**Product**
A floor-standing six-axis industrial robot arm for 20 kg, delivered with an air-driven deburring spindle and its air valve.

**Who needs it**
We sell to machine builders, who fit the arm into loading and deburring cells and often mount tools of their own. Hoses that snag on fixtures are their main cause of stoppages.

**Performance**
- Payload: 20 kg at the flange, tool included
- Reach: 1,811 mm from the base's turning axis to the wrist centre
- Load moments: 44 N m on axes 4 and 5, 22 N m on axis 6
- Ranges, axes 1 to 6: ±170°, -100° to +160°, -80° to +175°, ±200°, ±180°, ±450°
- Speeds, axes 1 to 6: 195, 175, 180, 360, 360 and 550°/s
- Repeatability: ±0.1 mm

**Limits**
- Mass: 300 kg at most
- Floor area of the base: 450 × 450 mm, sockets included
- The tool's air hose and sensor lead may not hang outside the forearm or wrist, and can be renewed without draining a gearbox
- At power loss every axis holds its place, and the arm still knows its position afterwards
- If axis 1, 2 or 3 overruns at full speed, only a cheap part may need renewing

**It must fit**
- Tools with an ISO 9409-1-50-4-M6 face
- Our existing cabinet: 200 V motors, 90 V brakes, 5 V encoders; heavy-duty plugs, size 24B for power and 16B for signals
- Shop air at 7.5 bar in 8 mm hose

**Surroundings**
- Metal chips, grinding dust and coolant mist, which must stay out of gears and wiring

**Business**
- 1,500 arms a year
- Middle of the market: price counts, but accuracy and uptime come first

The designer's answer:

## What 20 kg at 1,811 mm asks

I place the shoulder (J2) 150 mm ahead of the base axis and the elbow (J3) 790 mm from it. The forearm line runs 250 mm above J3, and the wrist centre lies 835 mm along it. Stretched: 150 + 790 + √(250² + 835²) = 1,811.6 mm.

The wrist moments limit where a load may sit. 44 N m / 196 N = 224 mm from J5, so a full 20 kg may have its centre 124 mm beyond the flange.

J2 carries the hardest lasting load. With estimated link masses of 34, 35, 19 and 7 kg plus the payload, it holds 9.81 × (34×0.40 + 35×0.89 + 19×1.29 + 7×1.62 + 20×1.76) ≈ 1,140 N m. J3 holds about 375 N m.

## Keeping the middle of the arm open

The hose rule and ±200° on J4 decide the layout: hose and lead run through the forearm's centre, so no drive may stand there.

| Choice | Taken | Rejected | Why it loses |
|---|---|---|---|
| J1 drive | Motor beside the axis, hollow reducer | Motor on the axis | Blocks the cable way; the cables would wrap outside through 340° |
| J3 drive | Motor in the elbow | Motor at the shoulder with a parallelogram | Its links fall in line within 180°; J3 needs 255° |
| Upper arm | One leg | Fork | The J3 cover reaches 142 mm left of centre; a second leg outside it adds weight to J2 |
| J4 drive | Hypoid pair with a hollow ring gear | Motor on the axis | A 90 mm motor fills the passage |
| J5, J6 motors | In the forearm's side | At the elbow, with nested shafts | An 82 mm bore round a 54.8 mm pipe leaves 13.6 mm a side for two tubes and their bearings |

## Six drives and their margins

J1 to J3 get cycloidal reducers, whose main bearings also carry the arm. At full reach, ±0.1 mm is 11 seconds of arc, so play at these joints matters most. J4 to J6 use hypoid sets, which turn the drive through a right angle and leave the centre free.

| Axis | Ratio | Motor speed needed / rated, rpm | Lasting torque at standstill, N m | Needed, N m |
|---|---|---|---|---|
| J1 | 121.5 | 3,949 / 4,000 | 729 | no gravity load |
| J2 | 134.3 | 3,918 / 4,000 | 1,182 | about 1,140 |
| J3 | 161 | 4,830 / 5,000 | 515 | about 375 |
| J4 | 72 | 4,320 / 5,000 | 187 | 44 |
| J5 | 71.3 | 4,276 / 5,000 | 56 | 44; 74 with J6's moment |
| J6 | 50.8 | 4,657 / 5,000 | 36 | 22 |

J2's margin is only 4 % with the payload's centre at the flange, and 2 % with it 124 mm beyond. Its reducer is rated at 1,225 N m.

J5 also reacts J6's bevel gears: 44 + 22 × 46/34 = 74 N m. Holding that takes 74 / 71.3 = 1.04 N m of the motor's lasting 1.3. Lifting it at 60 % efficiency takes 1.73 N m, which the motor gives only for short spells; its peak is 3.8.

## The forearm's core and the wrist

A fixed tool pipe, 54.8 mm outside and 50 inside, runs from the elbow's rear cover to a bush in the forearm. The J4 hub and ring gear turn round it with an 82 mm bore. An acetal liner of 78 mm bore leaves (78 - 54.8)/2 = 11.6 mm for the wrist motors' harness, 11 mm thick.

J4 to J6 turn in crossed roller bearings, since each must take tilt in a short length. The wrist hangs on one side arm. The tool hose ends in a swivel that the wrist body keeps still, so J6 doesn't twist it. Ground shims set every hypoid and bevel gear. The bevel pair's 0.03 mm of play at 42.5 mm radius is 2.4 minutes of arc at the flange.

## Stops that give way first

- **J1:** a tougher steel dog meets a soft steel pin 32 mm across. The drive's peak, 2,552 N m / 0.158 m = 16 kN, bends it to about 340 MPa, just under the 345 MPa yield of S355 bar this thick. Even without gear losses, 3,402 N m / 0.158 m × 0.0675 m = 1.45 kN m can't fold it. In an overrun it folds: 345 × 32³/6 = 1.88 kN m through an estimated 31° takes about 1,020 J before it hardens, against an estimated 1,250 J.
- **J2:** a lug crushes a soft aluminium buffer. The drive's peak and the arm's weight load the buffer to 66 MPa ((3,009 + 1,161) N m / 0.166 m over 382 mm²), against a yield of about 100.
- **J3:** steel pins and a urethane sleeve meet about a sixth of J2's energy. Whether they bear that blow has to be worked out.

## Iron below the shoulder, aluminium beyond it

Mass ahead of J2 costs motor torque; mass below it hardly does. At 1,500 a year, sand casting suits the hollow bodies. It asks for draft, mostly 1.5°, cores with firm seats and mostly 3 to 6 mm of stock on machined faces. The upper arm's slimmest box section sees about 25 MPa at J2's full peak (3,009 N m / 122,000 mm³) and at most 113 MPa when J2's buffer is crushed (an estimated 80 kN × 0.173 m), against 180 MPa yield after T6 heat treatment, so stiffness sets its walls.

| Pieces | Material | Process |
|---|---|---|
| Base | ductile iron, which takes the stop pin's blow | sand cast, milled |
| Turret | cast iron | sand cast, milled |
| Upper arm, elbow, forearm, wrist housing and body | aluminium A356 | sand cast, heat-treated to T6, milled |
| J4 drive housing, motor plates, J6 bracket | aluminium 6061-T6 | milled |
| Retainers, round covers | aluminium 6061-T6 | turned, drilled |
| Spur gears | 16MnCr5 | hobbed, case-hardened, ground |
| Hubs, shafts, flange, sleeves | C45 | turned; seats and running faces ground |
| Motor covers, forearm cover, outlet box | PC-ABS | injection moulded |
| Brackets, panel, cable cover | mostly steel DC01 | laser cut, most bent |
| Gaskets | NBR, foam | die cut |

Motors with brake and absolute encoder, reducers, hypoid and bevel sets, bearings, seals, sockets and the tool are bought.

## Cables that twist and cables that loop

The main harness rises through J1's 57 mm tube. Two clamps leave 760 mm free between them, so ±170° is 224° per metre. It then loops past J2 and J3 in conduit; a trial in a cell must show whether these loops snag. The wrist harness takes J4's ±200° in 452 mm, or 442° per metre, and is likely to wear first. Few robot cables are rated beyond 360° per metre, so it needs more free length or a cable proven at this twist. It plugs in inside the elbow.

## Assembly and service

1. Build turret and J1 reducer together, set them on the base, then add the J1 motor, J2 reducer, upper arm, J2 motor, J3 reducer, elbow and J3 motor.
2. Build the J4 drive and the complete wrist on the bench. The wrist plate keeps the wrist's oil bath shut when it comes off the arm.
3. Bolt on the forearm, then the wrist. Its six screws lean out 9°, so a straight driver passes the J5 barrel.
4. Lay the harnesses, push in the pipe with the rear cover, fit covers, fill and zero.

Hose and lead are renewed through the pipe. The wrist harness is renewed once rear cover and pipe are drawn out; no oil is drained.

## Against the brief

- **Reach, 1,811 mm:** met.
- **Payload, 20 kg:** to be tested; J2 has 2 to 4 % in hand on estimated masses, so the links must be weighed first.
- **Wrist moments:** J4 and J6 met. J5 holds both moments together, but can't lift them continuously: its root-mean-square torque over a working cycle has to be worked out, and above 1.3 N m it needs a stronger motor.
- **Ranges:** met for the bare flange, unless the hose guard costs J5 some of its ±180°. With a hose through the wrist, its bend at J5's ends is to be tested. The supplied tool reaches 422 mm from the wrist centre, and the forearm's tube ends about 215 mm from it, so J5 misses ±180° with that tool. When it is fitted, the controller must stop J5 at ±135°. The tool then points 45° off the forearm, and the nearest edge in its way, 129 mm out from the wrist centre and 53 mm up, lies (129 - 53) × 0.707 = 54 mm from its axis, clear of the collision sensor's 49 mm radius. Is the smaller range enough for you with the spindle?
- **Speeds:** J1 to J5 are within their motors' rated speeds; full speed under full load is to be tested. Lifting the stretched arm at 175°/s takes 1,140 N m × 3.05 rad/s / 0.8 = 4.3 kW from J2's motor, which is rated at 2.7 kW, so it can only do so in short spells. J6 reaches 550°/s while J5 stands still. J5 at full speed alone asks 4,124 rpm of the J6 motor, so where the two add up the controller must share the speed.
- **Repeatability:** to be tested.
- **Mass, 300 kg:** met on estimate. The budget is 255 kg; the pieces add up to about 269 kg.
- **Floor area:** met, 343 × 395 mm over the sockets.
- **Hose and lead inside:** met in the forearm, missed at the wrist. About 250 mm of both runs open beside the wrist's side arm, and bows when J5 tilts; snagging there is to be tested. A guard that follows J5 must enclose them; its shape, and any J5 range it costs, have to be worked out. **Renewable without draining:** met.
- **Power loss:** four backup cells keep the position; met, since about 7 Ah lasts 1,170 h, or 48 days, even at 1 mA for each of six encoders. All axes have brakes, whose holding torque is to be tested.
- **Overrun:** to be tested. J4 has no hard stop, so a runaway would over-twist its harness; one that allows its 400° of travel must be added.
- **Tool face:** met on an adapter, for tools that centre in its 31.5 mm recess and for those that centre on its 63 mm outer rim. A whole rim would cover 3.5 mm of each flange screw's head, so six notches 11 mm wide let the screws and their driver pass; 247° of the rim is left to centre on. **Cabinet:** met, with motors for 200 V (J1's needs 184 V), 90 V brakes, 5 V encoders and sockets 24B and 16B. **Air:** met, with unions for 8 mm hose; of the 7.5 bar, about 6.4 reach the spindle.
- **Chips and mist:** missed in the base, elsewhere to be tested. Elbow and forearm are gasketed; the J1, J2 and J4 covers have open cable windows, and those motors rely on their own seals, whose protection class has to be settled with the maker. J1's cable tube is open at the top, so chips can fall into the base, onto its wiring. A soft boot must close the tube's top round the harness but let it turn, so that the twist still spreads over all 760 mm; its shape has to be worked out, and whether it lasts under J1's twist is to be tested. Mist would also creep in round the connector panel, so a foam gasket 2 mm thick lies under it in a seat 1.4 mm deep, and the panel still bears on the iron.
- **Volume:** the processes suit 1,500 a year. **Price:** not costed.

Two casting risks remain. Some thick places in turret, elbow and forearm are hard to feed, so first castings must be cut open. In the base, only 2.5 mm of iron parts the cable tube's threads from the grease sump, so every base must be leak-tested there.

The model that follows doesn't yet have the hose guard, the boot or J4's hard stop. All three hold up the arm's release, and so does your answer on J5's range, since every arm comes with the spindle.

design.py (build123d, millimetres) builds the pieces and their assembly, and ends with product, the parts list, where each made piece names the folder of its shop programs. Its other words: bodies: what moves as one, the first standing still; joins: how the copies of a body hold; joints: a tree, each at 0 in the pose drawn; couples: gears, screws, belts and cables; order: each copy with the way it comes from, and how far; show: about six seconds of the product at work; stands: false if it is held, hung or bolted down; mounted: what a wall, door or bench holds; yearly: how many are made in a year; spec: the ratings, loads, sizes and flows of such a product; drives: what moves each axis; tools: tool points with their payload; harnesses: wires and cables with their ends, holds and runs, cut to length; tolerances: datums, sizes and fits that matter, by piece. Part 1 of 5:

FILE: design.py
"""Six-axis hollow-wrist robot arm: 20 kg payload, 1,811 mm reach, with a deburring spindle and its air valve.

Each link has a frame of its own: +x is the robot's left, -y forward and +z up when all axes are at zero.
Castings and milled pieces are drawn in their link's frame, round pieces and bought units along their own z.
"""
import math
from collections import defaultdict, namedtuple
from functools import cache

from build123d import *


# ---------------------------------------------------------------- kinds of sizes

# A machined face at a point, looking one way; size is a diameter or (length, width); hole: how much of its middle is open.
Facing = namedtuple("Facing", "name way at size stock hole", defaults=(4, 0))
# A stepped bore: steps are (diameter, depth) or (diameter, depth, FIT); cored: the diameter that is already open.
Bore = namedtuple("Bore", "name way at steps cored", defaults=(0,))
# Clearance holes from the points where the screws' heads bear; recess: (diameter, height) cleared above those points.
Drilled = namedtuple("Drilled", "name way points d depth recess", defaults=(None,))
Reamed = namedtuple("Reamed", "name way points d depth recess", defaults=(None,))
# Tapped holes; drill: the depth of the tap drill where it runs on into a room.
Tapped = namedtuple("Tapped", "name way points d depth recess drill", defaults=(None, None))
# A milled pocket; corners are (u, v, radius) on the face.
Pocket = namedtuple("Pocket", "name way at corners depth")
# A turned piece: outside and inside are steps (diameter, z where the step ends), from z = 0 up.
Turned = namedtuple("Turned", "outside inside holes", defaults=((), ()))
# A spur gear: teeth from z = 0 to width, then the steps of its hub.
Gear = namedtuple("Gear", "module teeth width bore hub holes", defaults=((), ()))
# Bent sheet: path is its middle line (x, z), it is width long about y = 0, holes are (leg, distance along it, y, diameter), and notches (leg, distance, length, depth) lie in both edges.
Bent = namedtuple("Bent", "thickness width path holes notches", defaults=((),))
# Flat sheet: holes are (x, y, diameter), windows (x, y, length, width).
Flat = namedtuple("Flat", "thickness corners holes windows", defaults=((),))
# A moulded cover that stands on z = 0; slot: (x, y, length, width, height) of an opening in its wall; wells: the outlines of recesses for its screws; side and ceiling: corners (x, z) that trim its top and its room.
Cover = namedtuple("Cover", "corners height edge flange screws slot holes wells side ceiling", defaults=(None, (), (), None, None))
# A hard stop: the diameter of its pins, the radius that they stand on, and the diameter of the urethane sleeve on the buffer pin.
Stop = namedtuple("Stop", "d radius buffer")
Motor = namedtuple("Motor", "square flange pilot pilot_high pcd screw stator brake encoder cap shoulder shaft tip tap power signal")
Reducer = namedtuple("Reducer", "length plate bore carrier body pin_circle pin throw window cranks module sun planet")

FIT = "H7"
WAYS = {"+X": (1, 0, 0), "-X": (-1, 0, 0), "+Y": (0, 1, 0), "-Y": (0, -1, 0), "+Z": (0, 0, 1), "-Z": (0, 0, -1)}
# The wrist's screws lean outward, so that a straight driver passes the J5 barrel. Their ways and those of their seats are turned about x
SPLAY = 9
LEANS = {"-Y up": -SPLAY, "-Y down": SPLAY, "+Y up": SPLAY, "+Y down": -SPLAY, "+Z back": -SPLAY, "-Z back": SPLAY}
WAYS |= {name: tuple(Vector(WAYS[name[:2]]).rotate(Axis.X, angle)) for name, angle in LEANS.items()}


def face(way, at=(0, 0, 0), turn=0):
    """The plane at a point that looks one way; turn is counted about the positive axis."""
    across = Vector(0, 1, 0) if way[1] == "X" else Vector(1, 0, 0)
    return Plane(at, across.rotate(Axis((0, 0, 0), WAYS["+" + way[1]]), turn), WAYS[way])


def polar(way, at, radius, angle):
    return tuple(round(v, 4) for v in Vector(at) + face(way, at, angle).x_dir * radius)


def circle(way, at, pcd, count, start=0):
    return [polar(way, at, pcd / 2, start + 360 * k / count) for k in range(count)]


def grid(at, size):
    return [(at[0] + i * size[0] / 2, at[1] + j * size[1] / 2) for i in (-1, 1) for j in (-1, 1)]


def on_face(seat, points):
    """Where points (u, v) lie on a seat, which is (way, point, turn)."""
    return [tuple(round(v, 4) for v in face(*seat).from_local_coords(tuple(p))) for p in points]


def moved(points, x=None, y=None, z=None):
    """The same points on another face."""
    return [tuple(old if new is None else new for old, new in zip(p, (x, y, z))) for p in points]


def ahead(points, way, by):
    """The same points, so far along a way."""
    return [tuple(round(v, 4) for v in Vector(p) + Vector(WAYS[way]) * by) for p in points]


def oblong(u0, u1, v0, v1, radius=0):
    return [(u0, v0, radius), (u1, v0, radius), (u1, v1, radius), (u0, v1, radius)]


def round_blank(d):
    return oblong(-d / 2, d / 2, -d / 2, d / 2, d / 2)


def tan(degrees):
    return math.tan(math.radians(degrees))


# ---------------------------------------------------------------- shop standards

# Screws are grade 12.9, and all but the earth screws are set with medium thread locker.
FINE_PITCH = {14: 1.5, 36: 1.25}
PITCH = {3: 0.5, 4: 0.7, 5: 0.8, 6: 1, 8: 1.25, 10: 1.5, 12: 1.75, **FINE_PITCH}
CLEAR = {3: 3.4, 4: 4.5, 5: 5.5, 6: 6.6, 8: 9, 10: 11, 12: 13.5}
HEAD = {3: 5.5, 4: 7, 5: 8.5, 6: 10, 8: 13, 10: 16, 12: 18}  # ISO 4762
SOCKET = {3: 2.5, 4: 3, 5: 4, 6: 5, 8: 6, 10: 8, 12: 10}
KEYS = {10: (3, 3, 1.8, 8), 14: (5, 5, 3, 14), 24: (8, 7, 4, 22)}  # DIN 6885 by shaft: width, height, seat depth, length
WASHERS = {4: (12, 1, 4.3), 6: (18, 1.6, 6.4), 10: (30, 2.5, 10.5), 12: (24, 2.5, 13)}  # ISO 7093, and ISO 7089 for M12: diameter, thickness, bore
BALL_BEARINGS = {"6801": (12, 21, 5), "6816": (80, 100, 10), "7202": (15, 35, 11)}  # the last bears the wrist hypoids' thrust
TAPER_BEARING, J4_TAPER = (25, 47, 15), (20, 42, 15)  # ISO 355 32005X and 32004X
CUP_WIDTH = {TAPER_BEARING: 11.5, J4_TAPER: 12}
ROLLER_BEARINGS = {"J4": (110, 160, 20), "J5": (70, 100, 13), "J6": (80, 96, 8)}  # crossed rollers
DRAFT = 1.5
LEAD_IN = 0.5
EDGE_BREAK = 0.3  # on the cut edges of the large castings; small pieces are tumbled
SLIP = 0.04  # clearance of a pilot, taken off the shaft
# A diamond pin bears on two lands only, so the distance to its pilot or round dowel may scatter
DIAMOND_PINS = {4: (12, 6), 5: (12, 5), 6: (12, 6), 10: (20, 10)}  # by diameter: the length, and how deep it is pressed in
DIAMOND_LAND, DIAMOND_PLAY, DIAMOND_PRESS = 0.35, 0.02, 0.025  # the width of a land in diameters, the head's clearance (f7) and the shank's interference (s6)
PIN_COLLAR, COLLAR_SEAT = 1, 1.2  # its collar stops it in a counterbore so deep, where the mating piece shuts it in
SNUG = 0.01  # interference of a pressed inner ring
NIP = 0.25  # a retainer stands so far off its housing, and so bears on the bearing's ring even where that is narrowest
DRILL_POINT = 140
GASKET_SQUEEZED, FOAM_SQUEEZED = 0.8, 1.4  # what is left of 1 of rubber and of 2 of foam
BACKLASH = 0.06  # modules
# Each hypoid and bevel gear seats on a shim (bore, outside), ground to between 0.85 and 1.15 for its mounting distance and backlash
SHIM = 1
SHIMS = {"J4 pinion shim": (20.2, 26), "J4 ring shim": (110.2, 130), "Wrist pinion shim": (29, 34.8), "J5 ring shim": (47.2, 69.8), "J5 bearing shim": (70.2, 82),
         "Cross shaft shim": (25.2, 31), "Bevel shim": (80.2, 86)}
COVER_WALL, COVER_ROOT = 3, 1.5  # the wall, and the radius in its inside corners
SHUT_OFF = 3  # the lean of a window's edges, where the mould's halves shut on each other
CORD, SLIM_CORDS = 2, {96: 1.5}  # O-rings lie in a step at the mouth of a pilot bore; the slim ones by bore
CORD_STEP = (2.8, 0.8)  # its extra diameter and its depth, in cords
MARK_WIDTH, MARK_DEPTH = 2.5, 3
CONDUIT, STRAP_SCREWS, STRAP_ROWS = 34.5, 58, (-16, 16)  # corrugated conduit NW 29; its straps squeeze it by 1
STRAP_HOLES = grid((0, 0), (STRAP_SCREWS, 2 * STRAP_ROWS[1]))


def pilot(d):
    """The made spigot for a bore."""
    return d - SLIP


def h7(d):
    """A bought unit's spigot, in the middle of its tolerance."""
    return d - 0.02


def cord(bore):
    return SLIM_CORDS.get(bore, CORD)


def sealed(d, depth, gap=0):
    """The steps of a pilot bore with an O-ring at its mouth; gap: how far the piece that squeezes it stands off."""
    return [(d + CORD_STEP[0] * cord(d), CORD_STEP[1] * cord(d) - gap), (d, depth, FIT)]


def floor_seal(d, depth):
    """The step for an O-ring in the floor of a bore that is so deep."""
    return (d + 2 * CORD, depth + CORD_STEP[1] * CORD)


def zero_mark(axis, way, at, u=MARK_WIDTH, v=MARK_WIDTH):
    """One of two slots across a joint. A mastering blade enters both when the axis is at zero"""
    return Pocket(f"{axis} zero mark", way, at, oblong(-u / 2, u / 2, -v / 2, v / 2, MARK_WIDTH / 2), MARK_DEPTH)


def collar_seats(way, points, d):
    """The counterbores for the collars of diamond pins."""
    return Drilled("pin collars", way, ahead(points, way, -COLLAR_SEAT), 0, 0, (d + 2 * PIN_COLLAR + 0.5, COLLAR_SEAT))


def sleeve(bore, outside, length):
    return Turned([(outside, length)], [(bore, length)])


# ---------------------------------------------------------------- axes

SHOULDER_Y, SHOULDER_Z = -150, 525
UPPER_ARM = 790
ELBOW_RISE = 250
WRIST_Y = -835
FLANGE_Y = -100
POSE = {"J1": 3, "J2": -2, "J3": -73, "J4": 0, "J5": -23, "J6": 0}
RANGE = {"J1": (-170, 170), "J2": (-100, 160), "J3": (-80, 175), "J4": (-200, 200), "J5": (-180, 180), "J6": (-450, 450)}
SPEED = {"J1": 195, "J2": 175, "J3": 180, "J4": 360, "J5": 360, "J6": 550}
PAYLOAD = 20
WRIST_LOAD = {"J4": 44, "J5": 44, "J6": 22}  # N m

# ---------------------------------------------------------------- drives

# Flange face at z = 0, shaft down; stator, brake and encoder are where each ends; power and signal are (reach, z, size) of the sockets.
LARGE = Motor(square=130, flange=12, pilot=110, pilot_high=5, pcd=145, screw=8, stator=125, brake=165, encoder=208, cap=92,
              shoulder=22, shaft=24, tip=50, tap=10, power=(76, 105, 26), signal=(56, 188, 14))
LONG = LARGE._replace(stator=158, brake=198, encoder=241, shoulder=8, tip=36, power=(76, 129, 26), signal=(56, 212, 14))
MEDIUM = Motor(square=90, flange=8, pilot=80, pilot_high=3, pcd=100, screw=6, stator=95, brake=125, encoder=158, cap=72,
               shoulder=12, shaft=14, tip=32, tap=6, power=(52, 55, 18), signal=(39, 140, 12))
SMALL = Motor(square=60, flange=7, pilot=50, pilot_high=3, pcd=70, screw=4, stator=80, brake=97, encoder=116, cap=52,
              shoulder=17, shaft=10, tip=27, tap=4, power=(33, 73, 12), signal=(33, 105, 12))
PINS = 40
# Output face at z = 0, input side up; plate: the thickness of each of the carrier's two plates.
J1_REDUCER = Reducer(length=90, plate=30, bore=70, carrier=180, body=216, pin_circle=198, pin=7, throw=1.5, window=32, cranks=3, module=1.25, sun=64, planet=47)
J2_REDUCER = Reducer(length=82, plate=27, bore=30, carrier=144, body=186, pin_circle=160, pin=6, throw=1.3, window=36, cranks=3, module=1.25, sun=18, planet=60)
J3_REDUCER = Reducer(length=64, plate=21, bore=22, carrier=116, body=150, pin_circle=130, pin=5, throw=1, window=28, cranks=2, module=1, sun=16, planet=64)
CASE_START, PLANET_WIDTH, MAIN_BALL = 7, 9, 8
J1_RING, J2_RING, J3_RING = (262, CASE_START, 85), (236, 22, 38), (184, CASE_START, 44)  # the black rings: diameter, from, to
CASE_PILOT = 8
J1_CASE_PCD, J2_CASE_PCD, J3_CASE_PCD, CASE_SCREWS = 238, 212, 168, 12
J1_CARRIER_PCD, J2_CARRIER_PCD, J3_CARRIER_PCD = 150, 112, 86
CARRIER_ANGLES = [a for a in range(0, 360, 30) if a % 120]  # nine screws between three cranks
POST_ANGLES = (60, 120, 240, 300)  # four screws between two cranks
J1_HOLLOW, J1_SUN_PCD = 68, 94
J1_FACE_SEAL, J2_FACE_SEAL = 80, 50  # O-rings under the carriers, inside their screws

J1_PINION = Gear(2, 24, 18, LARGE.shaft, [(38, 28)])
CENTRE_GEAR = Gear(2, 96, 16, 72, [(86, 23), (80 + SNUG, 33)], [Drilled("screw heads", "+Z", circle("+Z", (0, 0, 10), J1_SUN_PCD, 6), 0, 0, (9.5, 13)),
                                                          Drilled("sun screws", "-Z", circle("+Z", (0, 0, 0), J1_SUN_PCD, 6), CLEAR[5], 11)])
J4_PINION = Gear(1.5, 20, 20, MEDIUM.shaft)
J4_WHEEL = Gear(1.5, 40, 14, 14, [(26, 18)])
WRIST_PINION = Gear(1, 22, 10, SMALL.shaft)
WRIST_WHEEL = Gear(1, 28, 10, 10, [(20, 26)])
HYPOIDS = {"J4": (2, 72, "left"), "J5": (1, 56, "right"), "J6": (1, 54, "right")}  # teeth of pinion and ring, and the pinion's hand
HYPOID_RATIO = {axis: ring // pinion for axis, (pinion, ring, _) in HYPOIDS.items()}
BEVEL_MODULE, BEVEL_TEETH, BEVEL_FACE = 2.5, (46, 34), 10
BEVEL_BACKLASH = 0.006  # modules on each gear: 0.03 in the mesh, 2.4 minutes of arc at the flange


def centres(a, b):
    return a.module * (a.teeth + b.teeth) / 2


# The hard stops bear the drives' peaks without harm. In an overrun at full speed, stretched and with 20 kg, one cheap piece yields and is then renewed
# J1, 1,250 J with its rotor: a dog on the turret bends a solid, ductile pin by 31 degrees, with 35 to 50 kN. They still overlap by 16, and would part only at 54 degrees.
J1_STOP_RADIUS, J1_PIN_D, J1_PIN_SEAT, J1_PIN_HIGH = 158, 32, 64, 77
DOG_D, DOG_SEAT, DOG_HIGH, DOG_BLADE = 48, 45, 22, 20
J1_PIN = Turned([(pilot(J1_PIN_D), J1_PIN_SEAT + J1_PIN_HIGH)])
DOG_SCREWS = Drilled("screws", "+Z", circle("+Z", (0, 0, DOG_SEAT + DOG_HIGH - 7), 28, 2, 90), CLEAR[6], DOG_SEAT + DOG_HIGH - 7, (11, 7))
J1_DOG = Turned([(pilot(DOG_D), DOG_SEAT + DOG_HIGH)],
                holes=[DOG_SCREWS, *(Pocket("flat", "+Z", (side * (DOG_BLADE / 2 + 10), 0, DOG_SEAT + DOG_HIGH), oblong(-10, 10, -32, 32, 9), DOG_HIGH) for side in (-1, 1))])
# J2, 900 J with its rotor and the arm's fall: a lug on the upper arm upsets a soft aluminium buffer against the turret, with 42 to 80 kN. That takes 16 of its 19 of travel.
J2_BUFFER_SCREW = Drilled("screw", "+Z", [(0, 0, 4)], CLEAR[5], 4, (9.5, 32))
J2_BUFFER = Turned([(24, 36)], holes=[J2_BUFFER_SCREW])
# J3 has a sixth of that energy, and steel pins with a urethane sleeve. One screw holds each pin.
J3_STOP = Stop(22, 114, 40)
STOP_SEAT, STOP_HIGH, BUFFER_HIGH = 40, 26, 24
STOP_SCREW = Drilled("screw", "+Z", [(0, 0, STOP_SEAT + STOP_HIGH - 8)], CLEAR[8], STOP_SEAT + STOP_HIGH - 8, (14, 8))
OVERTRAVEL = 2


def stop_pin(stop):
    return Turned([(pilot(stop.d), STOP_SEAT + STOP_HIGH)], holes=[STOP_SCREW])


def stop_seats(name, stop, way, points):
    """The pins' seats and the threads in their floors."""
    return [*(Bore(name, way, at, [(stop.d, STOP_SEAT, FIT)]) for at in points), Tapped(f"{name} screws", way, ahead(points, way, -STOP_SEAT), 8, 16)]


def stop_points(stop, centre, ends):
    """Where the fixed pins stand about an axis along x, beyond the angles at which the buffer ends its range."""
    beyond = OVERTRAVEL + 2 * math.degrees(math.asin((stop.buffer + stop.d) / 4 / stop.radius))
    return [polar("+X", centre, stop.radius, end + side * beyond) for end, side in zip(ends, (-1, 1))]


# ---------------------------------------------------------------- base

FOOT, FOOT_HIGH, FLOOR_BOLTS = 343, 20, 290
BASE_TOP, BASE_ROOF, BASE_BACK = 255, 230, 182
BASE_WALL = 13  # as cast it is 14 to 17, half the roof, and grows toward the risers that feed it
BASE_LOW, BASE_HIGH = oblong(-160, 160, -160, 160, 108), oblong(-148, 148, -148, 148, 138)
BASE_BOX, BASE_BOX_TOP = oblong(-125, 125, 40, 215, 12), 215
BASE_WINDOW = (-95, 95, 40, 185)
STOCK = 3
J1_FACE = 250
J1_STOP_AT, J1_POST, J1_MARK_X = (0, J1_STOP_RADIUS, BASE_TOP), oblong(-60, 60, 122, 200, 14), 40
J1_PIN_BOSS, J1_PIN_SCREW = oblong(-42, 42, 124, 210, 20), (0, J1_STOP_RADIUS + pilot(J1_PIN_D) / 2 + 8, BASE_TOP - 38)
J1_OUTLET_AT = (146, 0, 240)  # grease goes in on top of the turret, down through the reducer, and out here
TUBE_PCD = 84
J1_CARRIER_HOLES = Drilled("J1 carrier screws", "-Z", [polar("+Z", (0, 0, BASE_ROOF), J1_CARRIER_PCD / 2, a) for a in CARRIER_ANGLES], CLEAR[12], 25)
FLOOR_HOLES = Drilled("floor bolts M16", "-Z", oblong(*(-FLOOR_BOLTS / 2, FLOOR_BOLTS / 2) * 2), 18, FOOT_HIGH + 1)
PANEL_SCREWS = [(x, BASE_BACK, z) for x in (-106, 106) for z in (32, 112, 192)]
PANEL_AT, PANEL_SEAL = (0, BASE_BACK, 112), oblong(-101, 101, -79, 79, 6)
BASE_CUTS = [
    Facing("foot", "-Z", (0, 5, 0), (380, 390), 4, 210),
    FLOOR_HOLES,
    Facing("under the roof", "-Z", (0, 0, BASE_ROOF), 180, hole=56),
    Bore("cable tube seat", "-Z", (0, 0, BASE_ROOF), sealed(66, 20), 54),
    J1_CARRIER_HOLES,
    Tapped("cable tube screws", "-Z", circle("+Z", (0, 0, BASE_ROOF), TUBE_PCD, 4, 45), 5, 12),
    Facing("top", "+Z", (0, 0, BASE_TOP), 276, hole=56),
    Bore("J1 carrier seat and grease sump", "+Z", (0, 0, BASE_TOP), [(J1_REDUCER.carrier, BASE_TOP - J1_FACE, FIT), floor_seal(J1_FACE_SEAL, BASE_TOP - J1_FACE), (74, 17)], 60),
    Drilled("floor bolt seats", "+Z", moved(FLOOR_HOLES.points, z=FOOT_HIGH - 2), 0, 0, (32, 4)),
    Facing("stop boss", "+Z", J1_STOP_AT, (150, 110)),
    Bore("J1 stop pin", "+Z", J1_STOP_AT, [(J1_PIN_D, J1_PIN_SEAT, FIT)]),
    zero_mark("J1", "+Z", (J1_MARK_X, 143, J1_STOP_AT[2]), v=16),
    Facing("panel seat", "+Y", (0, BASE_BACK, 150), (300, 344), hole=130),
    Pocket("panel gasket seat", "+Y", PANEL_AT, PANEL_SEAL, FOAM_SQUEEZED),
    Tapped("panel screws", "+Y", PANEL_SCREWS, 5, 11),
    Tapped("stop pin's set screw", "+Y", moved([J1_PIN_SCREW], y=BASE_BACK), 8, 12),
    Tapped("J1 grease outlet", "+X", [J1_OUTLET_AT], 14, 14, (20, 5), 110),
]
CABLE_TUBE = Turned([(98, 6), (pilot(66), 24), (65.2, 168), (65, 191)], [(57, 191)], [Drilled("flange screws", "-Z", circle("+Z", (0, 0, 0), TUBE_PCD, 4, 45), CLEAR[5], 6)])

# The connector panel is drawn from its middle, x to the robot's left and y down
PANEL_THICK = 4
# Its foam gasket lies in a milled seat round the window, so that the panel still bears on the iron and earths it
PANEL_GASKET = Flat(2, PANEL_SEAL, [], [(0, -0.5, 191, 146)])
SOCKET_AT = {"power": (-72, 0), "signal": (72, 0)}
SOCKET_WIDTH, SOCKET_HIGH = 43, 29
SOCKET_CUTOUT, SOCKET_SCREWS = {"power": (35, 112), "signal": (35, 86)}, {"power": (32, 130), "signal": (32, 103)}  # heavy-duty bulkhead housings, sizes 24B and 16B
BATTERY_AT, BATTERY_BOX, BATTERY_FLANGE, BATTERY_SCREWS = (0, 4), (60, 54), 78, 68
CELL = (26, 50)  # IEC R14
BOARD_AT, BOARD, BOARD_SCREWS, STANDOFF = (0, -52), (70, 30, 1.6), 60, (4.2, 8)
AIR_AT, EARTH_AT = (16, 58), (-26, 58)
PANEL_TAPS = [*(p for name, at in SOCKET_AT.items() for p in grid(at, SOCKET_SCREWS[name])), *grid(BATTERY_AT, (BATTERY_SCREWS,) * 2)]
STANDOFF_AT = [(BOARD_AT[0] + i * BOARD_SCREWS / 2, BOARD_AT[1]) for i in (-1, 1)]
PANEL = Flat(PANEL_THICK, oblong(-116, 116, -92, 92, 8),
             [*((x, PANEL_AT[2] - z, CLEAR[5]) for x, _, z in PANEL_SCREWS), (*AIR_AT, 12.2), *((*p, STANDOFF[0]) for p in STANDOFF_AT)],
             [*((*at, *SOCKET_CUTOUT[name]) for name, at in SOCKET_AT.items()), (*BATTERY_AT, BATTERY_BOX[0] + 1, BATTERY_BOX[0] + 1)])
PANEL_CUTS = [Tapped("socket and battery screws", "+Z", [(*p, PANEL_THICK) for p in PANEL_TAPS], 4, 6), Tapped("earth screw", "+Z", [(*EARTH_AT, PANEL_THICK)], 5, 6)]

# ---------------------------------------------------------------- turret

TURRET_BOTTOM, TURRET_PARTING = J1_FACE + J1_RING[2], -60
BARREL = 125
J2_SEAT, J2_MOTOR_X, J2_COVER_X, J2_MOTOR_TURN = -80, 16, 40, -60
J2_FACE = J2_SEAT - J2_RING[2]
TURRET_SIDE = [(SHOULDER_Y - BARREL, SHOULDER_Z + BARREL, BARREL), (SHOULDER_Y - BARREL, 470, 200), (-252, 329, 14), (-52, 329), (-52, 430, 10),
               (SHOULDER_Y + BARREL, 480, 60), (SHOULDER_Y + BARREL, SHOULDER_Z + BARREL, BARREL)]
TURRET_WEB = [(-90, 390), (62, 390), (36, 482, 30), (-40, 560, 20), (-90, 560)]
DECK_PLAN = [(TURRET_PARTING, 146, 100), (-95, 145.3, 60), (-162, 50, 30), (-162, -52, 20), (-122, -72, 40), (-70, -138, 20), (62, -135, 120), (146, -44, 40), (204, -42, 20), (204, 141, 20)]
DECK_FRONT = [(TURRET_PARTING, 330), (215, 335), (215, 419), (TURRET_PARTING, 424, 150), (-85, 423.5, 60), (-175, 385), (-175, 333)]
# The deck is cut away beyond each x, and clears the upper arm until a J2 buffer is crushed.
DECK_RELIEFS = {-70: [(-46, 440), (-112, 361, 60), (-131, 322), (-260, 322), (-260, 440)],
                -96: [(-110, 440), (-110, 398), (-18, 398, 10), (-6, 440)],
                (ANVIL_X := -109): [(-110, 440), (-110, 398), (-6, 398, 60), (156, 346), (156, 440)]}
J1_MOTOR_Z, J1_MOTOR_ANGLE = 416, 25
J1_MOTOR_AT = polar("+Z", (0, 0, J1_MOTOR_Z), centres(J1_PINION, CENTRE_GEAR), J1_MOTOR_ANGLE)
CENTRE_GEAR_Z, GEAR_ROOM, GEAR_ROOF, J1_SEAL_Z = 365, 206, 388, 400
J1_SEAL = (65, 80, 8)
CHIN_POCKETS = [oblong(-68, 26, -238, -198, 14), oblong(-68, -45, -184, -130, 11)]  # lightening pockets
LOBE_POCKET = [(146, -28, 12), (190, -28, 12), (190, 128, 12), (72, 128, 10), (72, 106, 10), (112, 86, 12), (146, 86, 10)]  # lightening pocket
CHIN_LUG = [(-236, 329.5), (-274, 329.5, 8), (-274, 346, 12), (-252, 402, 8), (-236, 402)]
# The J2 buffers stand on anvils beside the barrel, each looking its way
J2_BUFFERS = {"+Z": (-98, 16, 434), "-Y": (-98, -148, 352)}
ANVILS = [oblong(-4, 36, 380, 437, 3), oblong(-151, -70, 331, 366, 3)]
ANVIL_TAPS = [Tapped("J2 buffer screw", way, [at], 5, 10) for way, at in J2_BUFFERS.items()]


def shoulder(x):
    return (x, SHOULDER_Y, SHOULDER_Z)


EYE_BOLT_AT = (-14, SHOULDER_Y, SHOULDER_Z + BARREL - 3)
J1_COVER = Cover(oblong(-75, 75, -75, 75, 20), 240, 12, [(-77, -76, 20), (88, -76, 8), (88, 77, 8), (-88, 77, 8), (-88, 10, 6), (-77, 0, 6)],
                 [(82, -60), (82, 60), (-82, 60), (-82, 22)], (0, 70, 66, 44, 212))
J2_COVER = Cover(oblong(-111, 111, -111, 111, 111), 222, 36, oblong(-122, 122, -122, 122, 122), [polar("+Z", (0, 0, 0), 116, a)[:2] for a in (110, 185, 260, 335)], (104, 0, 54, 66, 196))
J1_INLET_AT = (-24, 58, 421)
J1_DOG_AT = (0, -J1_STOP_RADIUS, TURRET_BOTTOM)
J2_PORTS = circle("+X", shoulder(J2_MOTOR_X), 156, 2, J2_MOTOR_TURN + 90)
J2_COVER_SEAT = ("+X", shoulder(J2_COVER_X), J2_MOTOR_TURN)
TURRET_BRACKET_AT = (-36, 142, 372)
TURRET_BRACKET_TAPS = [(4, TURRET_BRACKET_AT[1], z) for z in (352, 402)]
TURRET_STRAP = ("+Y", (-60, *TURRET_BRACKET_AT[1:]), -90)
TURRET_TIES = [(202, y, 395) for y in (100, 10)]
TURRET_CUTS = [
    Facing("underside", "-Z", (12, -55, TURRET_BOTTOM), (440, 460), 6, 180),
    Bore("J1 case and centre gear seats", "-Z", (0, 0, TURRET_BOTTOM), [*sealed(J1_REDUCER.body, CASE_PILOT + 1), (GEAR_ROOM, GEAR_ROOF - TURRET_BOTTOM)], 0),
    # The reducer's sun bearing locates the centre gear; the 6816 floats, 2 clear of its seat's floor.
    Bore("bearing and seal seats", "-Z", (0, 0, GEAR_ROOF), [(100, J1_SEAL_Z - GEAR_ROOF, FIT), (J1_SEAL[1], J1_SEAL_Z + J1_SEAL[2] - GEAR_ROOF, FIT), (68, 38)]),
    Tapped("J1 case screws", "-Z", circle("+Z", (0, 0, TURRET_BOTTOM), J1_CASE_PCD, CASE_SCREWS, J1_MOTOR_ANGLE + 15), 10, 18),
    Bore("J1 stop dog", "-Z", J1_DOG_AT, [(DOG_D, DOG_SEAT, FIT)], 8),
    Tapped("dog screws", "-Z", on_face(("-Z", J1_DOG_AT), moved(DOG_SCREWS.points, z=-DOG_SEAT)), 6, 12),
    zero_mark("J1", "-Z", (J1_MARK_X, 140, TURRET_BOTTOM), v=16),
    Facing("J2 case face", "-X", shoulder(J2_SEAT), 250, hole=170),
    Bore("J2 case seat", "-X", shoulder(J2_SEAT), [*sealed(J2_REDUCER.body, 44), (J2_REDUCER.body - 2, 58)], 176),
    Tapped("J2 case screws", "-X", circle("+X", shoulder(J2_SEAT), J2_CASE_PCD, CASE_SCREWS, 15), 10, 22),
    *(Pocket("J2 buffer seat", "-X", moved(ahead([at], way, 9), x=ANVIL_X - 2)[0], oblong(-u, u, -v, v, 8.5), 27) for (way, at), (u, v) in zip(J2_BUFFERS.items(), ((30, 9), (9, 30)))),
    zero_mark("J2", "-X", (J2_SEAT, SHOULDER_Y - BARREL + 1, SHOULDER_Z), u=10),
    Facing("J2 cover face", "+X", shoulder(J2_COVER_X), 250, hole=180),
    Facing("J2 motor face", "+X", shoulder(J2_MOTOR_X), 176, hole=90),
    Bore("J2 motor seat", "+X", shoulder(J2_MOTOR_X), sealed(LARGE.pilot, LARGE.pilot_high + 1), 96),
    Tapped("J2 motor screws", "+X", circle("+X", shoulder(J2_MOTOR_X), LARGE.pcd, 4, J2_MOTOR_TURN + 45), 8, 15),
    Tapped("J2 cover screws", "+X", on_face(J2_COVER_SEAT, J2_COVER.screws), 4, 9),
    Tapped("J2 grease ports", "+X", J2_PORTS, 10, 13, drill=28),
    Tapped("tie mounts", "+X", TURRET_TIES, 4, 8, (24, 3)),
    Facing("J1 motor face", "+Z", (J1_MOTOR_AT[0] + 14, J1_MOTOR_AT[1] + 25.5, J1_MOTOR_Z), (210, 204), 9),
    Bore("J1 motor seat", "+Z", J1_MOTOR_AT, [*sealed(LARGE.pilot, LARGE.pilot_high + 1), (58, 53), (42, 66)]),
    Tapped("J1 motor screws", "+Z", circle("+Z", J1_MOTOR_AT, LARGE.pcd, 4, 45), 8, 15),
    Tapped("J1 cover screws", "+Z", [(J1_MOTOR_AT[0] + u, J1_MOTOR_AT[1] + v, J1_MOTOR_Z) for u, v in J1_COVER.screws], 4, 9),
    Tapped("J1 grease inlet", "+Z", [J1_INLET_AT], 10, 13, (16, 4), 36),
    Tapped("eye bolt", "+Z", [EYE_BOLT_AT], 12, 23.5, (32, 4)),
    Facing("harness bracket seat", "+Y", TURRET_BRACKET_AT, (260, 160), 8),
    Tapped("harness bracket screws", "+Y", TURRET_BRACKET_TAPS, 6, 11),
    Tapped("strap screws", "+Y", on_face(TURRET_STRAP, STRAP_HOLES), 5, 10),
]

# ---------------------------------------------------------------- upper arm

HUB, ARM_HEAD, ARM_PARTING = 125, 100, -141
ARM_IN, ARM_OUT, ARM_WALL = -112, -225, 12
HUB_IN, HUB_FLOOR, HUB_RECESS = -99, -145, 170
HEAD_IN, J3_FACE = -134, -138
ARM_HALF = [(HUB, -HUB, HUB), (HUB, 28, 124), (66, 165, 260), (58, 640, 260), (ARM_HEAD, UPPER_ARM - 20, 99), (ARM_HEAD, UPPER_ARM + ARM_HEAD, ARM_HEAD)]
ARM_SIDE = [*ARM_HALF, *((-y, z, r) for y, z, r in reversed(ARM_HALF))]
ARM_FRONT = [(HUB_IN, -135), (HUB_IN, 120, 16), (ARM_IN, 140, 16), (ARM_IN, 330, 600), (HEAD_IN + STOCK, 660, 400), (HEAD_IN + STOCK, 900),
             (-176, 900), (-196, 830, 150), (-198, 775, 50), (ARM_OUT, 735, 40), (ARM_OUT, 82, 40), (-199, 20, 120), (-186, -135)]
ARM_ROOM = [(ARM_IN - ARM_WALL, 204, 6), (ARM_IN - ARM_WALL, 330), (HEAD_IN + STOCK - ARM_WALL, 660, 8), (-166, 668, 8), (-166, 764, 8), (-190, 764, 8), (ARM_OUT + 5, 718),
            (ARM_OUT + 5, 102), (-140, 102, 16), (-140, 192, 6)]
CORE_HOLES, CORE_HOLE = (250, 570), 40  # under the cable cover
CHANNEL_Z, CHANNEL_SCREWS, CHANNEL_ROWS = 395, 58, (-190, 190)
ARM_STRAPS = [("-X", (ARM_OUT, 0, 128), 0), ("-X", (ARM_OUT, 6, 688), -60)]


def hat(thickness, width, inside, high, screws, rows):
    """A hat section that stands on z = 0, with screw holes in both feet."""
    half, foot, low = (inside + thickness) / 2, screws / 2 + 7, thickness / 2
    path = [(-foot, low), (-half, low), (-half, high + low), (half, high + low), (half, low), (foot, low)]
    return Bent(thickness, width, path, [(leg, along, y, CLEAR[5]) for leg, along in ((0, 7), (4, screws / 2 - half)) for y in rows])


CABLE_COVER = hat(1.5, 460, 38, 32, CHANNEL_SCREWS, CHANNEL_ROWS)
STRAP = hat(1.5, 56, CONDUIT - 1, CONDUIT - 1, STRAP_SCREWS, STRAP_ROWS)
CHANNEL_TAPS = [(ARM_OUT, i * CHANNEL_SCREWS / 2, CHANNEL_Z + z) for i in (-1, 1) for z in CHANNEL_ROWS]
STRAP_TAPS = [p for seat in ARM_STRAPS for p in on_face(seat, STRAP_HOLES)]
HEAD_TIES = [("-X", (-194, -20, UPPER_ARM + 15), 34), ("-X", (-194, 38, UPPER_ARM + 26), 0)]
J3_BUFFER_ANGLE = -110
J3_BUFFER_AT = polar("+X", (HEAD_IN, 0, UPPER_ARM), J3_STOP.radius, J3_BUFFER_ANGLE)
J2_LUG, J2_LUG_X = [(27, 152, 5), (14, 200, 5), (-30, 200, 5), (-17, 152, 5)], -86  # its flanks meet the buffers a degree past the range, and lie square to them at half travel
ARM_EARTH_AT = (ARM_OUT, 13, 634)
# The pilot centres the J3 carrier. Two diamond pins clock it: their lands bear along the bolt circle, and their flats leave the radius free
J3_DOWELS = circle("+X", (J3_FACE, 0, UPPER_ARM), J3_CARRIER_PCD, 2, 90)
HUB_PLUG_AT, HEAD_PLUG_AT = (HUB_FLOOR, 0, 0), (-195, 0, UPPER_ARM)
J2_CARRIER_HOLES = Drilled("J2 carrier screws", "-X", [polar("+X", (HUB_FLOOR, 0, 0), J2_CARRIER_PCD / 2, a) for a in CARRIER_ANGLES], CLEAR[12], 30)
ARM_CUTS = [
    Facing("stub of the sprue", "+X", (HUB_IN, 0, 50), 90, 18),
    Bore("J2 carrier seat", "+X", (HUB_IN, 0, 0), [(233, 10), (192, 14), (J2_REDUCER.carrier, HUB_IN - J2_FACE, FIT), floor_seal(J2_FACE_SEAL, HUB_IN - J2_FACE)]),
    Facing("head", "+X", (HEAD_IN, 0, UPPER_ARM), 274),
    Bore("J3 carrier seat", "+X", (HEAD_IN, 0, UPPER_ARM), [(J3_REDUCER.carrier, HEAD_IN - J3_FACE, FIT)]),
    Tapped("J3 carrier screws", "+X", [polar("+X", (J3_FACE, 0, UPPER_ARM), J3_CARRIER_PCD / 2, a) for a in POST_ANGLES], 10, 20),
    collar_seats("+X", J3_DOWELS, 10),
    Reamed("J3 carrier dowels", "+X", J3_DOWELS, 10, 11),
    *stop_seats("J3 buffer", J3_STOP, "+X", [J3_BUFFER_AT]),
    zero_mark("J2", "+X", (HUB_IN, 4 - HUB, 0), u=14),
    zero_mark("J3", "+X", (HEAD_IN, ARM_HEAD - 2, UPPER_ARM), u=12),
    Facing("floor of the hub", "-X", (HUB_FLOOR, 0, 0), 146),
    J2_CARRIER_HOLES,
    Tapped("J2 grease outlet", "-X", [HUB_PLUG_AT], 10, 13, drill=30),
    Tapped("J3 grease outlet", "-X", [HEAD_PLUG_AT], 10, 13, (16, 4), 60),
    Tapped("tie mounts", "-X", [at for _, at, _ in HEAD_TIES], 4, 8, (24, 5)),
    Tapped("cable cover, strap and earth screws", "-X", [*CHANNEL_TAPS, *STRAP_TAPS, ARM_EARTH_AT], 5, 11),
]

# ---------------------------------------------------------------- elbow

J3_SEAT = J3_FACE + J3_RING[2]
CUP_FLOOR, J3_MOTOR_X, CUP_RIM, CUP = -50, -26, 55, 106
ELBOW_BARREL = [(0, J3_SEAT - STOCK), (99, J3_SEAT - STOCK, 4), (121, -58, 40), (122.5, 0), (121, CUP_RIM + STOCK, 3), (0, CUP_RIM + STOCK)]
ELBOW_FRONT, ELBOW_BACK, ELBOW_UNDER, ELBOW_TOP, ELBOW_SIDE, ARCH = -229, -75, 138, 346, 100, 98
ELBOW_ARCH = [(0, ELBOW_UNDER - 4, 100), (82, ELBOW_UNDER - 2, 10), (ARCH, 190, 60), (ARCH, ELBOW_RISE + ARCH, ARCH), (-ARCH, ELBOW_RISE + ARCH, ARCH), (-ARCH, 190, 60), (-76, ELBOW_UNDER - 2, 10)]
ELBOW_PLAN = [(0, ELBOW_FRONT - 4.5), (110, ELBOW_FRONT - 2), (110, ELBOW_BACK + 2), (0, ELBOW_BACK + 4.5, 150), (-110, ELBOW_BACK + 2), (-110, ELBOW_FRONT - 2)]
ELBOW_NECK = [(-119, 0), (100, -30), (138, 40, 40), (30, 152, 70), (-70, 174, 20), (-119, 176)]
SIDE_PAD, TOP_PAD = oblong(-224, -78, 196, 304, 14), oblong(-200, -84, 300, ELBOW_TOP + 4, 8)
NECK_PAD = [(-22, 150, 4), (-22, 170, 4), (28, 160, 40), (52, 136, 4), (36, 122, 4)]
NECK_ROOM = [(-109, 30), (-76, 30), (-55, 76), (30, 88), (84, 52), (94, 70), (24, 142, 50), (-84, 163, 6), (-86, 200), (-111, 200)]
J4_BEARING_Y, J4_REAR_SEAL_Y, J4_FACE = -224, -160, -240
J4_FRONT_SEAL, J4_REAR_SEAL = (130, 150, 10), (110, 130, 12)
J4_HOLLOW, J4_PILOT, J4_PCD, J4_RETAINER_PCD = 82, 88, 96, 178
# The tool pipe stands still: it is bonded in the rear cover, and the forearm turns on its nose in a bush behind a seal
# It is ground from drawn tube, and is 54.83 over its anodising. The pressed-in bush is 55.06 to 55.18: at least 0.23 of play cold, and 0.2 when 40 K warmer.
PIPE_STOCK, PIPE, PIPE_CHAMFER, PIPE_PLAY, PIPE_BUSH, PIPE_SEAL = 55, (54.8, 50), 1.2, 0.1, (55.1, 60, 20), (55, 63, 5)
J4_PINION_X, J4_PINION_Y = 30, -176  # the hypoid offset, and the place along the forearm
J4_PLATE_Z, J4_MOTOR_Z, J4_GEAR_ROOF, J4_CARTRIDGE, J4_CARTRIDGE_TOP = 102, 88, 122, 52, 168
J4_MOTOR_AT = (J4_PINION_X + centres(J4_PINION, J4_WHEEL), J4_PINION_Y, J4_MOTOR_Z)


def j4_axis(y):
    return (0, y, ELBOW_RISE)


def j4_pinion(z):
    return (J4_PINION_X, J4_PINION_Y, z)


J3_STOPS = stop_points(J3_STOP, (J3_SEAT, 0, 0), [J3_BUFFER_ANGLE + end for end in RANGE["J3"]])
J3_INLET_AT = (-68, 0, -109)  # grease goes in behind the reducer, and out through the upper arm
J3_COVER_SCREWS = circle("+X", (CUP_RIM, 0, 0), 228, 6, 30)
J3_COVER = [(0, 0), (109, 0), (108, 22, 12), (77, 44, 14), (75, 86, 16), (0, 86)]
OUTLET_AT = (ELBOW_SIDE, -172, ELBOW_RISE)
OUTLET_PORTS = [(48.5, v, 42) for v in (14, -14)]
OUTLET_BOX = Cover(oblong(-50, 50, -37, 37, 8), 66, 6, oblong(-51, 51, -49, 49, 6), grid((0, 0), (76, 86)),
                   holes=[Drilled("air and signal outlets", "+X", OUTLET_PORTS, 12.2, 4, (20, 2))])
REAR_COVER_PCD = 126
# Gaskets and a sealing grommet keep chips and mist out of the elbow, and so out of the forearm. Those under the plastic covers are closed-cell EPDM foam
REAR_GASKET = Flat(1, round_blank(140), [*((x, y, CLEAR[4]) for x, y, _ in circle("+Z", (0, 0, 0), REAR_COVER_PCD, 4, 45)), (0, 0, 112.4)])
J3_GASKET = Flat(2, round_blank(240), [*((y, z, CLEAR[4]) for _, y, z in J3_COVER_SCREWS), (0, 0, 2 * CUP)])
OUTLET_GASKET = Flat(2, OUTLET_BOX.flange, [(*p, CLEAR[4]) for p in OUTLET_BOX.screws], [(0, 0, 94, 64)])
REAR_TIE_AT = (0, ELBOW_BACK - 6, ELBOW_RISE + 61)  # in a notch under the rear cover
VALVE_PLATE_TAPS = [(-2, y, ELBOW_TOP) for y in (-186, -152)]
ELBOW_BRACKET_AT = (-58, -165, ELBOW_UNDER)
ELBOW_CLAMP_TAPS = [(x, ELBOW_BRACKET_AT[1] - 18, ELBOW_UNDER) for x in (-60, -32)]
ELBOW_GROMMET_AT, GROMMET = (-30, -117, 80), (28, 34)
SEALING_GROMMET = (16, 36.4)  # the hole squeezes its wall by 12 %; the bundle is potted with silicone where it passes
J3_MOTOR_TURN = 120
J4_PORTS = [(-ARCH + 2, -182, ELBOW_RISE + z) for z in (-4, -40)]
J4_HOUSING_HOLES = Drilled("mounting screws", "-Z", [(*p, 120) for p in grid((J4_PINION_X, J4_PINION_Y), (64, 68))], CLEAR[6], 18, (11, 18))
ELBOW_CUTS = [
    Facing("J3 case face", "-X", (J3_SEAT, 0, 0), 276, hole=130),
    Bore("J3 case seat", "-X", (J3_SEAT, 0, 0), sealed(J3_REDUCER.body, 33), 60),
    *stop_seats("J3 stop", J3_STOP, "-X", J3_STOPS),
    zero_mark("J3", "-X", (J3_SEAT, ARM_HEAD, 0), u=12),
    Tapped("J4 oil ports", "-X", J4_PORTS, 10, 13, (16, 4), 40),
    Facing("J3 cover face", "+X", (CUP_RIM, 0, 0), 250, hole=200),
    Facing("J3 motor face", "+X", (J3_MOTOR_X, 0, 0), 140, hole=60),
    Bore("J3 motor seat", "+X", (J3_MOTOR_X, 0, 0), sealed(MEDIUM.pilot, MEDIUM.pilot_high + 1), 64),
    J3_CASE_HOLES := Drilled("J3 case screws", "+X", circle("+X", (CUP_FLOOR - 1, 0, 0), J3_CASE_PCD, CASE_SCREWS, 15), CLEAR[8], 44, (15, 3)),
    Tapped("J3 motor screws", "+X", circle("+X", (J3_MOTOR_X, 0, 0), MEDIUM.pcd, 4, J3_MOTOR_TURN + 45), 6, 14),
    Tapped("J3 cover screws", "+X", J3_COVER_SCREWS, 4, 9),
    Facing("outlet box face", "+X", (ELBOW_SIDE, -151, ELBOW_RISE), (190, 150)),
    Drilled("outlet cable way", "+X", [(ELBOW_SIDE, -134, ELBOW_RISE)], 18, 30),
    Tapped("outlet box screws", "+X", [(ELBOW_SIDE, OUTLET_AT[1] + u, ELBOW_RISE + v) for u, v in OUTLET_BOX.screws], 4, 9),
    Facing("J4 face", "-Y", (0, ELBOW_FRONT, 240), (250, 260), 5, 130),
    Bore("J4 bearing and seal seats", "-Y", j4_axis(ELBOW_FRONT), [*sealed(160, 25, NIP), (152, 69), (J4_REAR_SEAL[1], 81, FIT), (120, 87)], 108),
    Tapped("J4 retainer screws", "-Y", circle("+Y", j4_axis(ELBOW_FRONT), J4_RETAINER_PCD, 8, 22.5), 6, 14),
    Drilled("grommet", "-Y", [ELBOW_GROMMET_AT], GROMMET[1], 12, (42, 7)),
    Facing("rear cover face", "+Y", j4_axis(ELBOW_BACK), 144, 5, 100),
    Bore("rear cover seat", "+Y", j4_axis(ELBOW_BACK), [(112, 14, FIT)], 102),
    Tapped("rear cover screws", "+Y", circle("+Y", j4_axis(ELBOW_BACK), REAR_COVER_PCD, 4, 45), 4, 9),
    Pocket("tie bracket notch", "+Y", (0, ELBOW_BACK, REAR_TIE_AT[2]), oblong(-10.5, 10.5, -5, 14, 3.5), ELBOW_BACK - REAR_TIE_AT[1]),
    Tapped("tie bracket", "+Y", [REAR_TIE_AT], 4, 8),
    Facing("J4 drive face", "-Z", (0, -188, ELBOW_UNDER), (230, 124), 5),
    Bore("J4 drive seat", "-Z", j4_pinion(ELBOW_UNDER), [*sealed(J4_CARTRIDGE, 31), (28, 60)]),
    Tapped("J4 drive and clamp bracket screws", "-Z", [*moved(J4_HOUSING_HOLES.points, z=ELBOW_UNDER), *ELBOW_CLAMP_TAPS], 6, 14),
    Tapped("J3 grease inlet", "-Z", [J3_INLET_AT], 10, 13, (16, 10), 36),
    Facing("valve pad", "+Z", (0, -150, ELBOW_TOP), (120, 210), 6),
    Tapped("valve plate screws", "+Z", VALVE_PLATE_TAPS, 6, 12),
]
J4_MOTOR_SEAT = ("-Z", J4_MOTOR_AT, -90)
J4_COVER = Cover(oblong(-52, 52, -52, 52, 12), 166, 8, oblong(-53, 53, -65, 65, 8), grid((0, 0), (60, 118)), (48, 0, 36, 54, 152))
J4_DRIVE_PLAN = oblong(-20, 141, J4_PINION_Y - 47, J4_PINION_Y + 47, 10)
J4_PLATE_HOLES = Drilled("plate screws", "-Z", [(x, J4_PINION_Y + y, J4_MOTOR_Z + 6) for x, y in ((-12, 0), (20, -40), (20, 40), (128, 0))], CLEAR[5], 8, (9.5, 6))
J4_DOWELS = [(x, J4_PINION_Y + y, J4_PLATE_Z) for x, y in ((-12, 18), (128, -24))]
J4_DRAIN_AT = (2, J4_PINION_Y, J4_MOTOR_Z)
# The pinion runs in two tapers back to back, C 24 kN and C0 27 kN. J4's peak puts 11.6 kN of thrust on one: a static safety of 1.7 or more
J4_HOUSING_CUTS = [
    Bore("wheel room and lower bearing seat", "-Z", j4_pinion(J4_PLATE_Z), [(66, 20), (J4_TAPER[1], 20 + J4_TAPER[2], FIT), (36, 53)]),
    Bore("pinion room", "-Z", (*J4_MOTOR_AT[:2], J4_PLATE_Z), [(38, 20), (22, 28)]),
    J4_HOUSING_HOLES,
    Tapped("plate screws", "-Z", moved(J4_PLATE_HOLES.points, z=J4_PLATE_Z), 5, 14),
    collar_seats("-Z", J4_DOWELS[1:], 4),
    Reamed("dowels", "-Z", J4_DOWELS, 4, 7),
    Bore("upper bearing seat", "+Z", j4_pinion(J4_CARTRIDGE_TOP), [(*J4_TAPER[1:], FIT)]),
]
J4_PLATE_CUTS = [
    Bore("motor seat", "-Z", J4_MOTOR_AT, [*sealed(MEDIUM.pilot, MEDIUM.pilot_high + 0.5), (36, 15)]),
    J4_PLATE_HOLES,
    Tapped("motor screws", "-Z", circle("+Z", J4_MOTOR_AT, MEDIUM.pcd, 4, 45), 6, 9.5),
    Tapped("cover screws", "-Z", on_face(J4_MOTOR_SEAT, J4_COVER.screws), 4, 8.5),
    Tapped("J4 oil drain", "-Z", [J4_DRAIN_AT], 8, 11, drill=15),
    Bore("room for the locknut", "+Z", j4_pinion(J4_PLATE_Z), [(24, 6.5)]),
    Reamed("dowels", "+Z", J4_DOWELS, 4, 7),
]
J4_SLEEVE = sleeve(J4_TAPER[0] + 0.1, 26, J4_CARTRIDGE_TOP - J4_GEAR_ROOF - 2 * J4_TAPER[2])  # ground to length for the pair's preload
J4_HUB = Turned([(pilot(J4_PILOT), 4), (J4_FRONT_SEAL[0], 20), (110, 40.7), (pilot(J4_PILOT), 45)], [(J4_HOLLOW, 45)],
                [Drilled("forearm screws", "+Z", circle("+Z", (0, 0, 40.7), J4_PCD, 8, 22.5), CLEAR[6], 37), Tapped("ring gear screws", "+Z", circle("+Z", (0, 0, 40.7), J4_PCD, 2), 6, 14)])

J4_RING_Y, J4_RING_LENGTH = J4_BEARING_Y + ROLLER_BEARINGS["J4"][2] + SHIM, 55
# The liner keeps the wrist harness off the bores that turn round it. Its collar lies between the J4 hub and the floor of the forearm's seat
LINER = Turned([(J4_HOLLOW - 0.2, 19), (J4_PILOT - 0.5, 21.9), (J4_HOLLOW - 0.2, 121)], [(J4_HOLLOW - 4, 121)])
J4_RETAINER = Turned([(pilot(160), 5 + NIP), (194, 15)], [(142, 5), (J4_FRONT_SEAL[1], 15)],
                     [Drilled("screws", "+Z", circle("+Z", (0, 0, 9), J4_RETAINER_PCD, 8, 22.5), CLEAR[6], 4, (11, 6)), zero_mark("J4", "+Z", (0, 86, 15), v=16)])
REAR_HUB, PIPE_SEAT = 18, 21
REAR_COVER = Turned([(64, REAR_HUB - 4), (pilot(112), REAR_HUB), (140, REAR_HUB + 8)], [(PIPE[0] + PIPE_PLAY, PIPE_SEAT), (PIPE[1], REAR_HUB + 8)],
                    [Drilled("screws", "+Z", circle("+Z", (0, 0, REAR_HUB + 3.5), REAR_COVER_PCD, 4, 45), CLEAR[4], 4, (8, 4.5))])
VALVE_AT, VALVE_SCREWS = (-80, -134), (48, 70)
# Two tongues carry the ties that hold the coil's and the pressure switch's cables before their terminals
COIL_TIE_AT, SWITCH_TIE_AT = VALVE_TIES = [(-181, -140), (-28, -18)]
VALVE_PLATE = Flat(4, [(-116, -198, 6), (10, -198, 6), (10, -80, 6), (-20, -80, 4), (-20, -11, 4), (-36, -11, 4), (-36, -80, 4), (-116, -80, 6),
                       (-116, -132, 4), (-199.5, -132, 1), (-199.5, -148, 1), (-116, -148, 4)], [(x, y, CLEAR[6]) for x, y, _ in VALVE_PLATE_TAPS])
VALVE_PLATE_CUTS = [Tapped("valve and tie mount screws", "+Z", [(*p[:2], VALVE_PLATE.thickness) for p in grid(VALVE_AT, VALVE_SCREWS)[::3] + VALVE_TIES], 4, 6)]

# ---------------------------------------------------------------- forearm

FORE_HALF, FORE_SIDE, FORE_INNER, FORE_END, TUBE_END = 62, -122, -32, -660, -618
FORE_TUBE = [(0, J4_FACE + STOCK), (69, J4_FACE + STOCK), (69, -262, 80), (58, -370, 300), (57, -760), (0, -760)]
FORE_PLAN = [(-6, -262, 16), (-56, -258, 16), (FORE_SIDE, -366, 50), (FORE_SIDE, -700, 16), (-6, -700, 16)]
FORE_FRONT = [(-140, -200), (-140, -700), (FORE_INNER, -700), (FORE_INNER, TUBE_END - STOCK, 8), (90, TUBE_END - STOCK), (90, -200)]
FORE_BORE = [(0, J4_FACE + 8), (39, J4_FACE + 8), (39, -264), (58, -280), (52, -370), (51, -604), (25, -606), (25, TUBE_END - 8), (0, TUBE_END - 8)]
PIPE_BOSS = [(25, -610), (40, -610), (38, -580), (34, -580), (25, -592)]  # its funnel leads the tool pipe into the bush
PIPE_SEAL_Y = TUBE_END - 1
FORE_ROOM = [(0, -284, 25), (-60, -284, 25), (-113, -372, 40), (-113, -640, 25), (-40, -640, 25), (-40, -598, 8), (0, -598, 20)]
FORE_MOUTH, FORE_WINDOW = oblong(-112, -42, -48, 48, 5), oblong(-600, -388, -37, 37, 20)
FORE_COVER_AT = (-118, -494, 0)
FORE_COVER_SCREWS = [(u, v) for u in (-102, -34, 34, 102) for v in (-52, 52)]
FORE_COVER = Cover(oblong(-116, 116, -55, 55, 22), 22, 18, oblong(-118, 118, -57.5, 57.5, 14), FORE_COVER_SCREWS,
                   wells=[oblong(u - 6.5, u + 6.5, *sorted((v - math.copysign(6, v), 2 * v)), 6) for u, v in FORE_COVER_SCREWS],
                   side=[(-130, -10), (130, -10), (130, 5), (62, 23, 320), (-130, 23)],
                   ceiling=[(-127, -7), (112.5, -7), (112.5, 6.5, 2 * COVER_ROOT), (61.6, 20, 317), (-127, 20)])
FORE_GASKET = Flat(1, FORE_COVER.flange, [(*p, CLEAR[4]) for p in FORE_COVER_SCREWS], [(0, 0, 216, 80)])
FORE_PAD, FORE_PAD_TAPS = oblong(-84, -10, -608, -500, 8), [(*p, FORE_HALF + 2) for p in grid((-47, -554), (54, 86))]
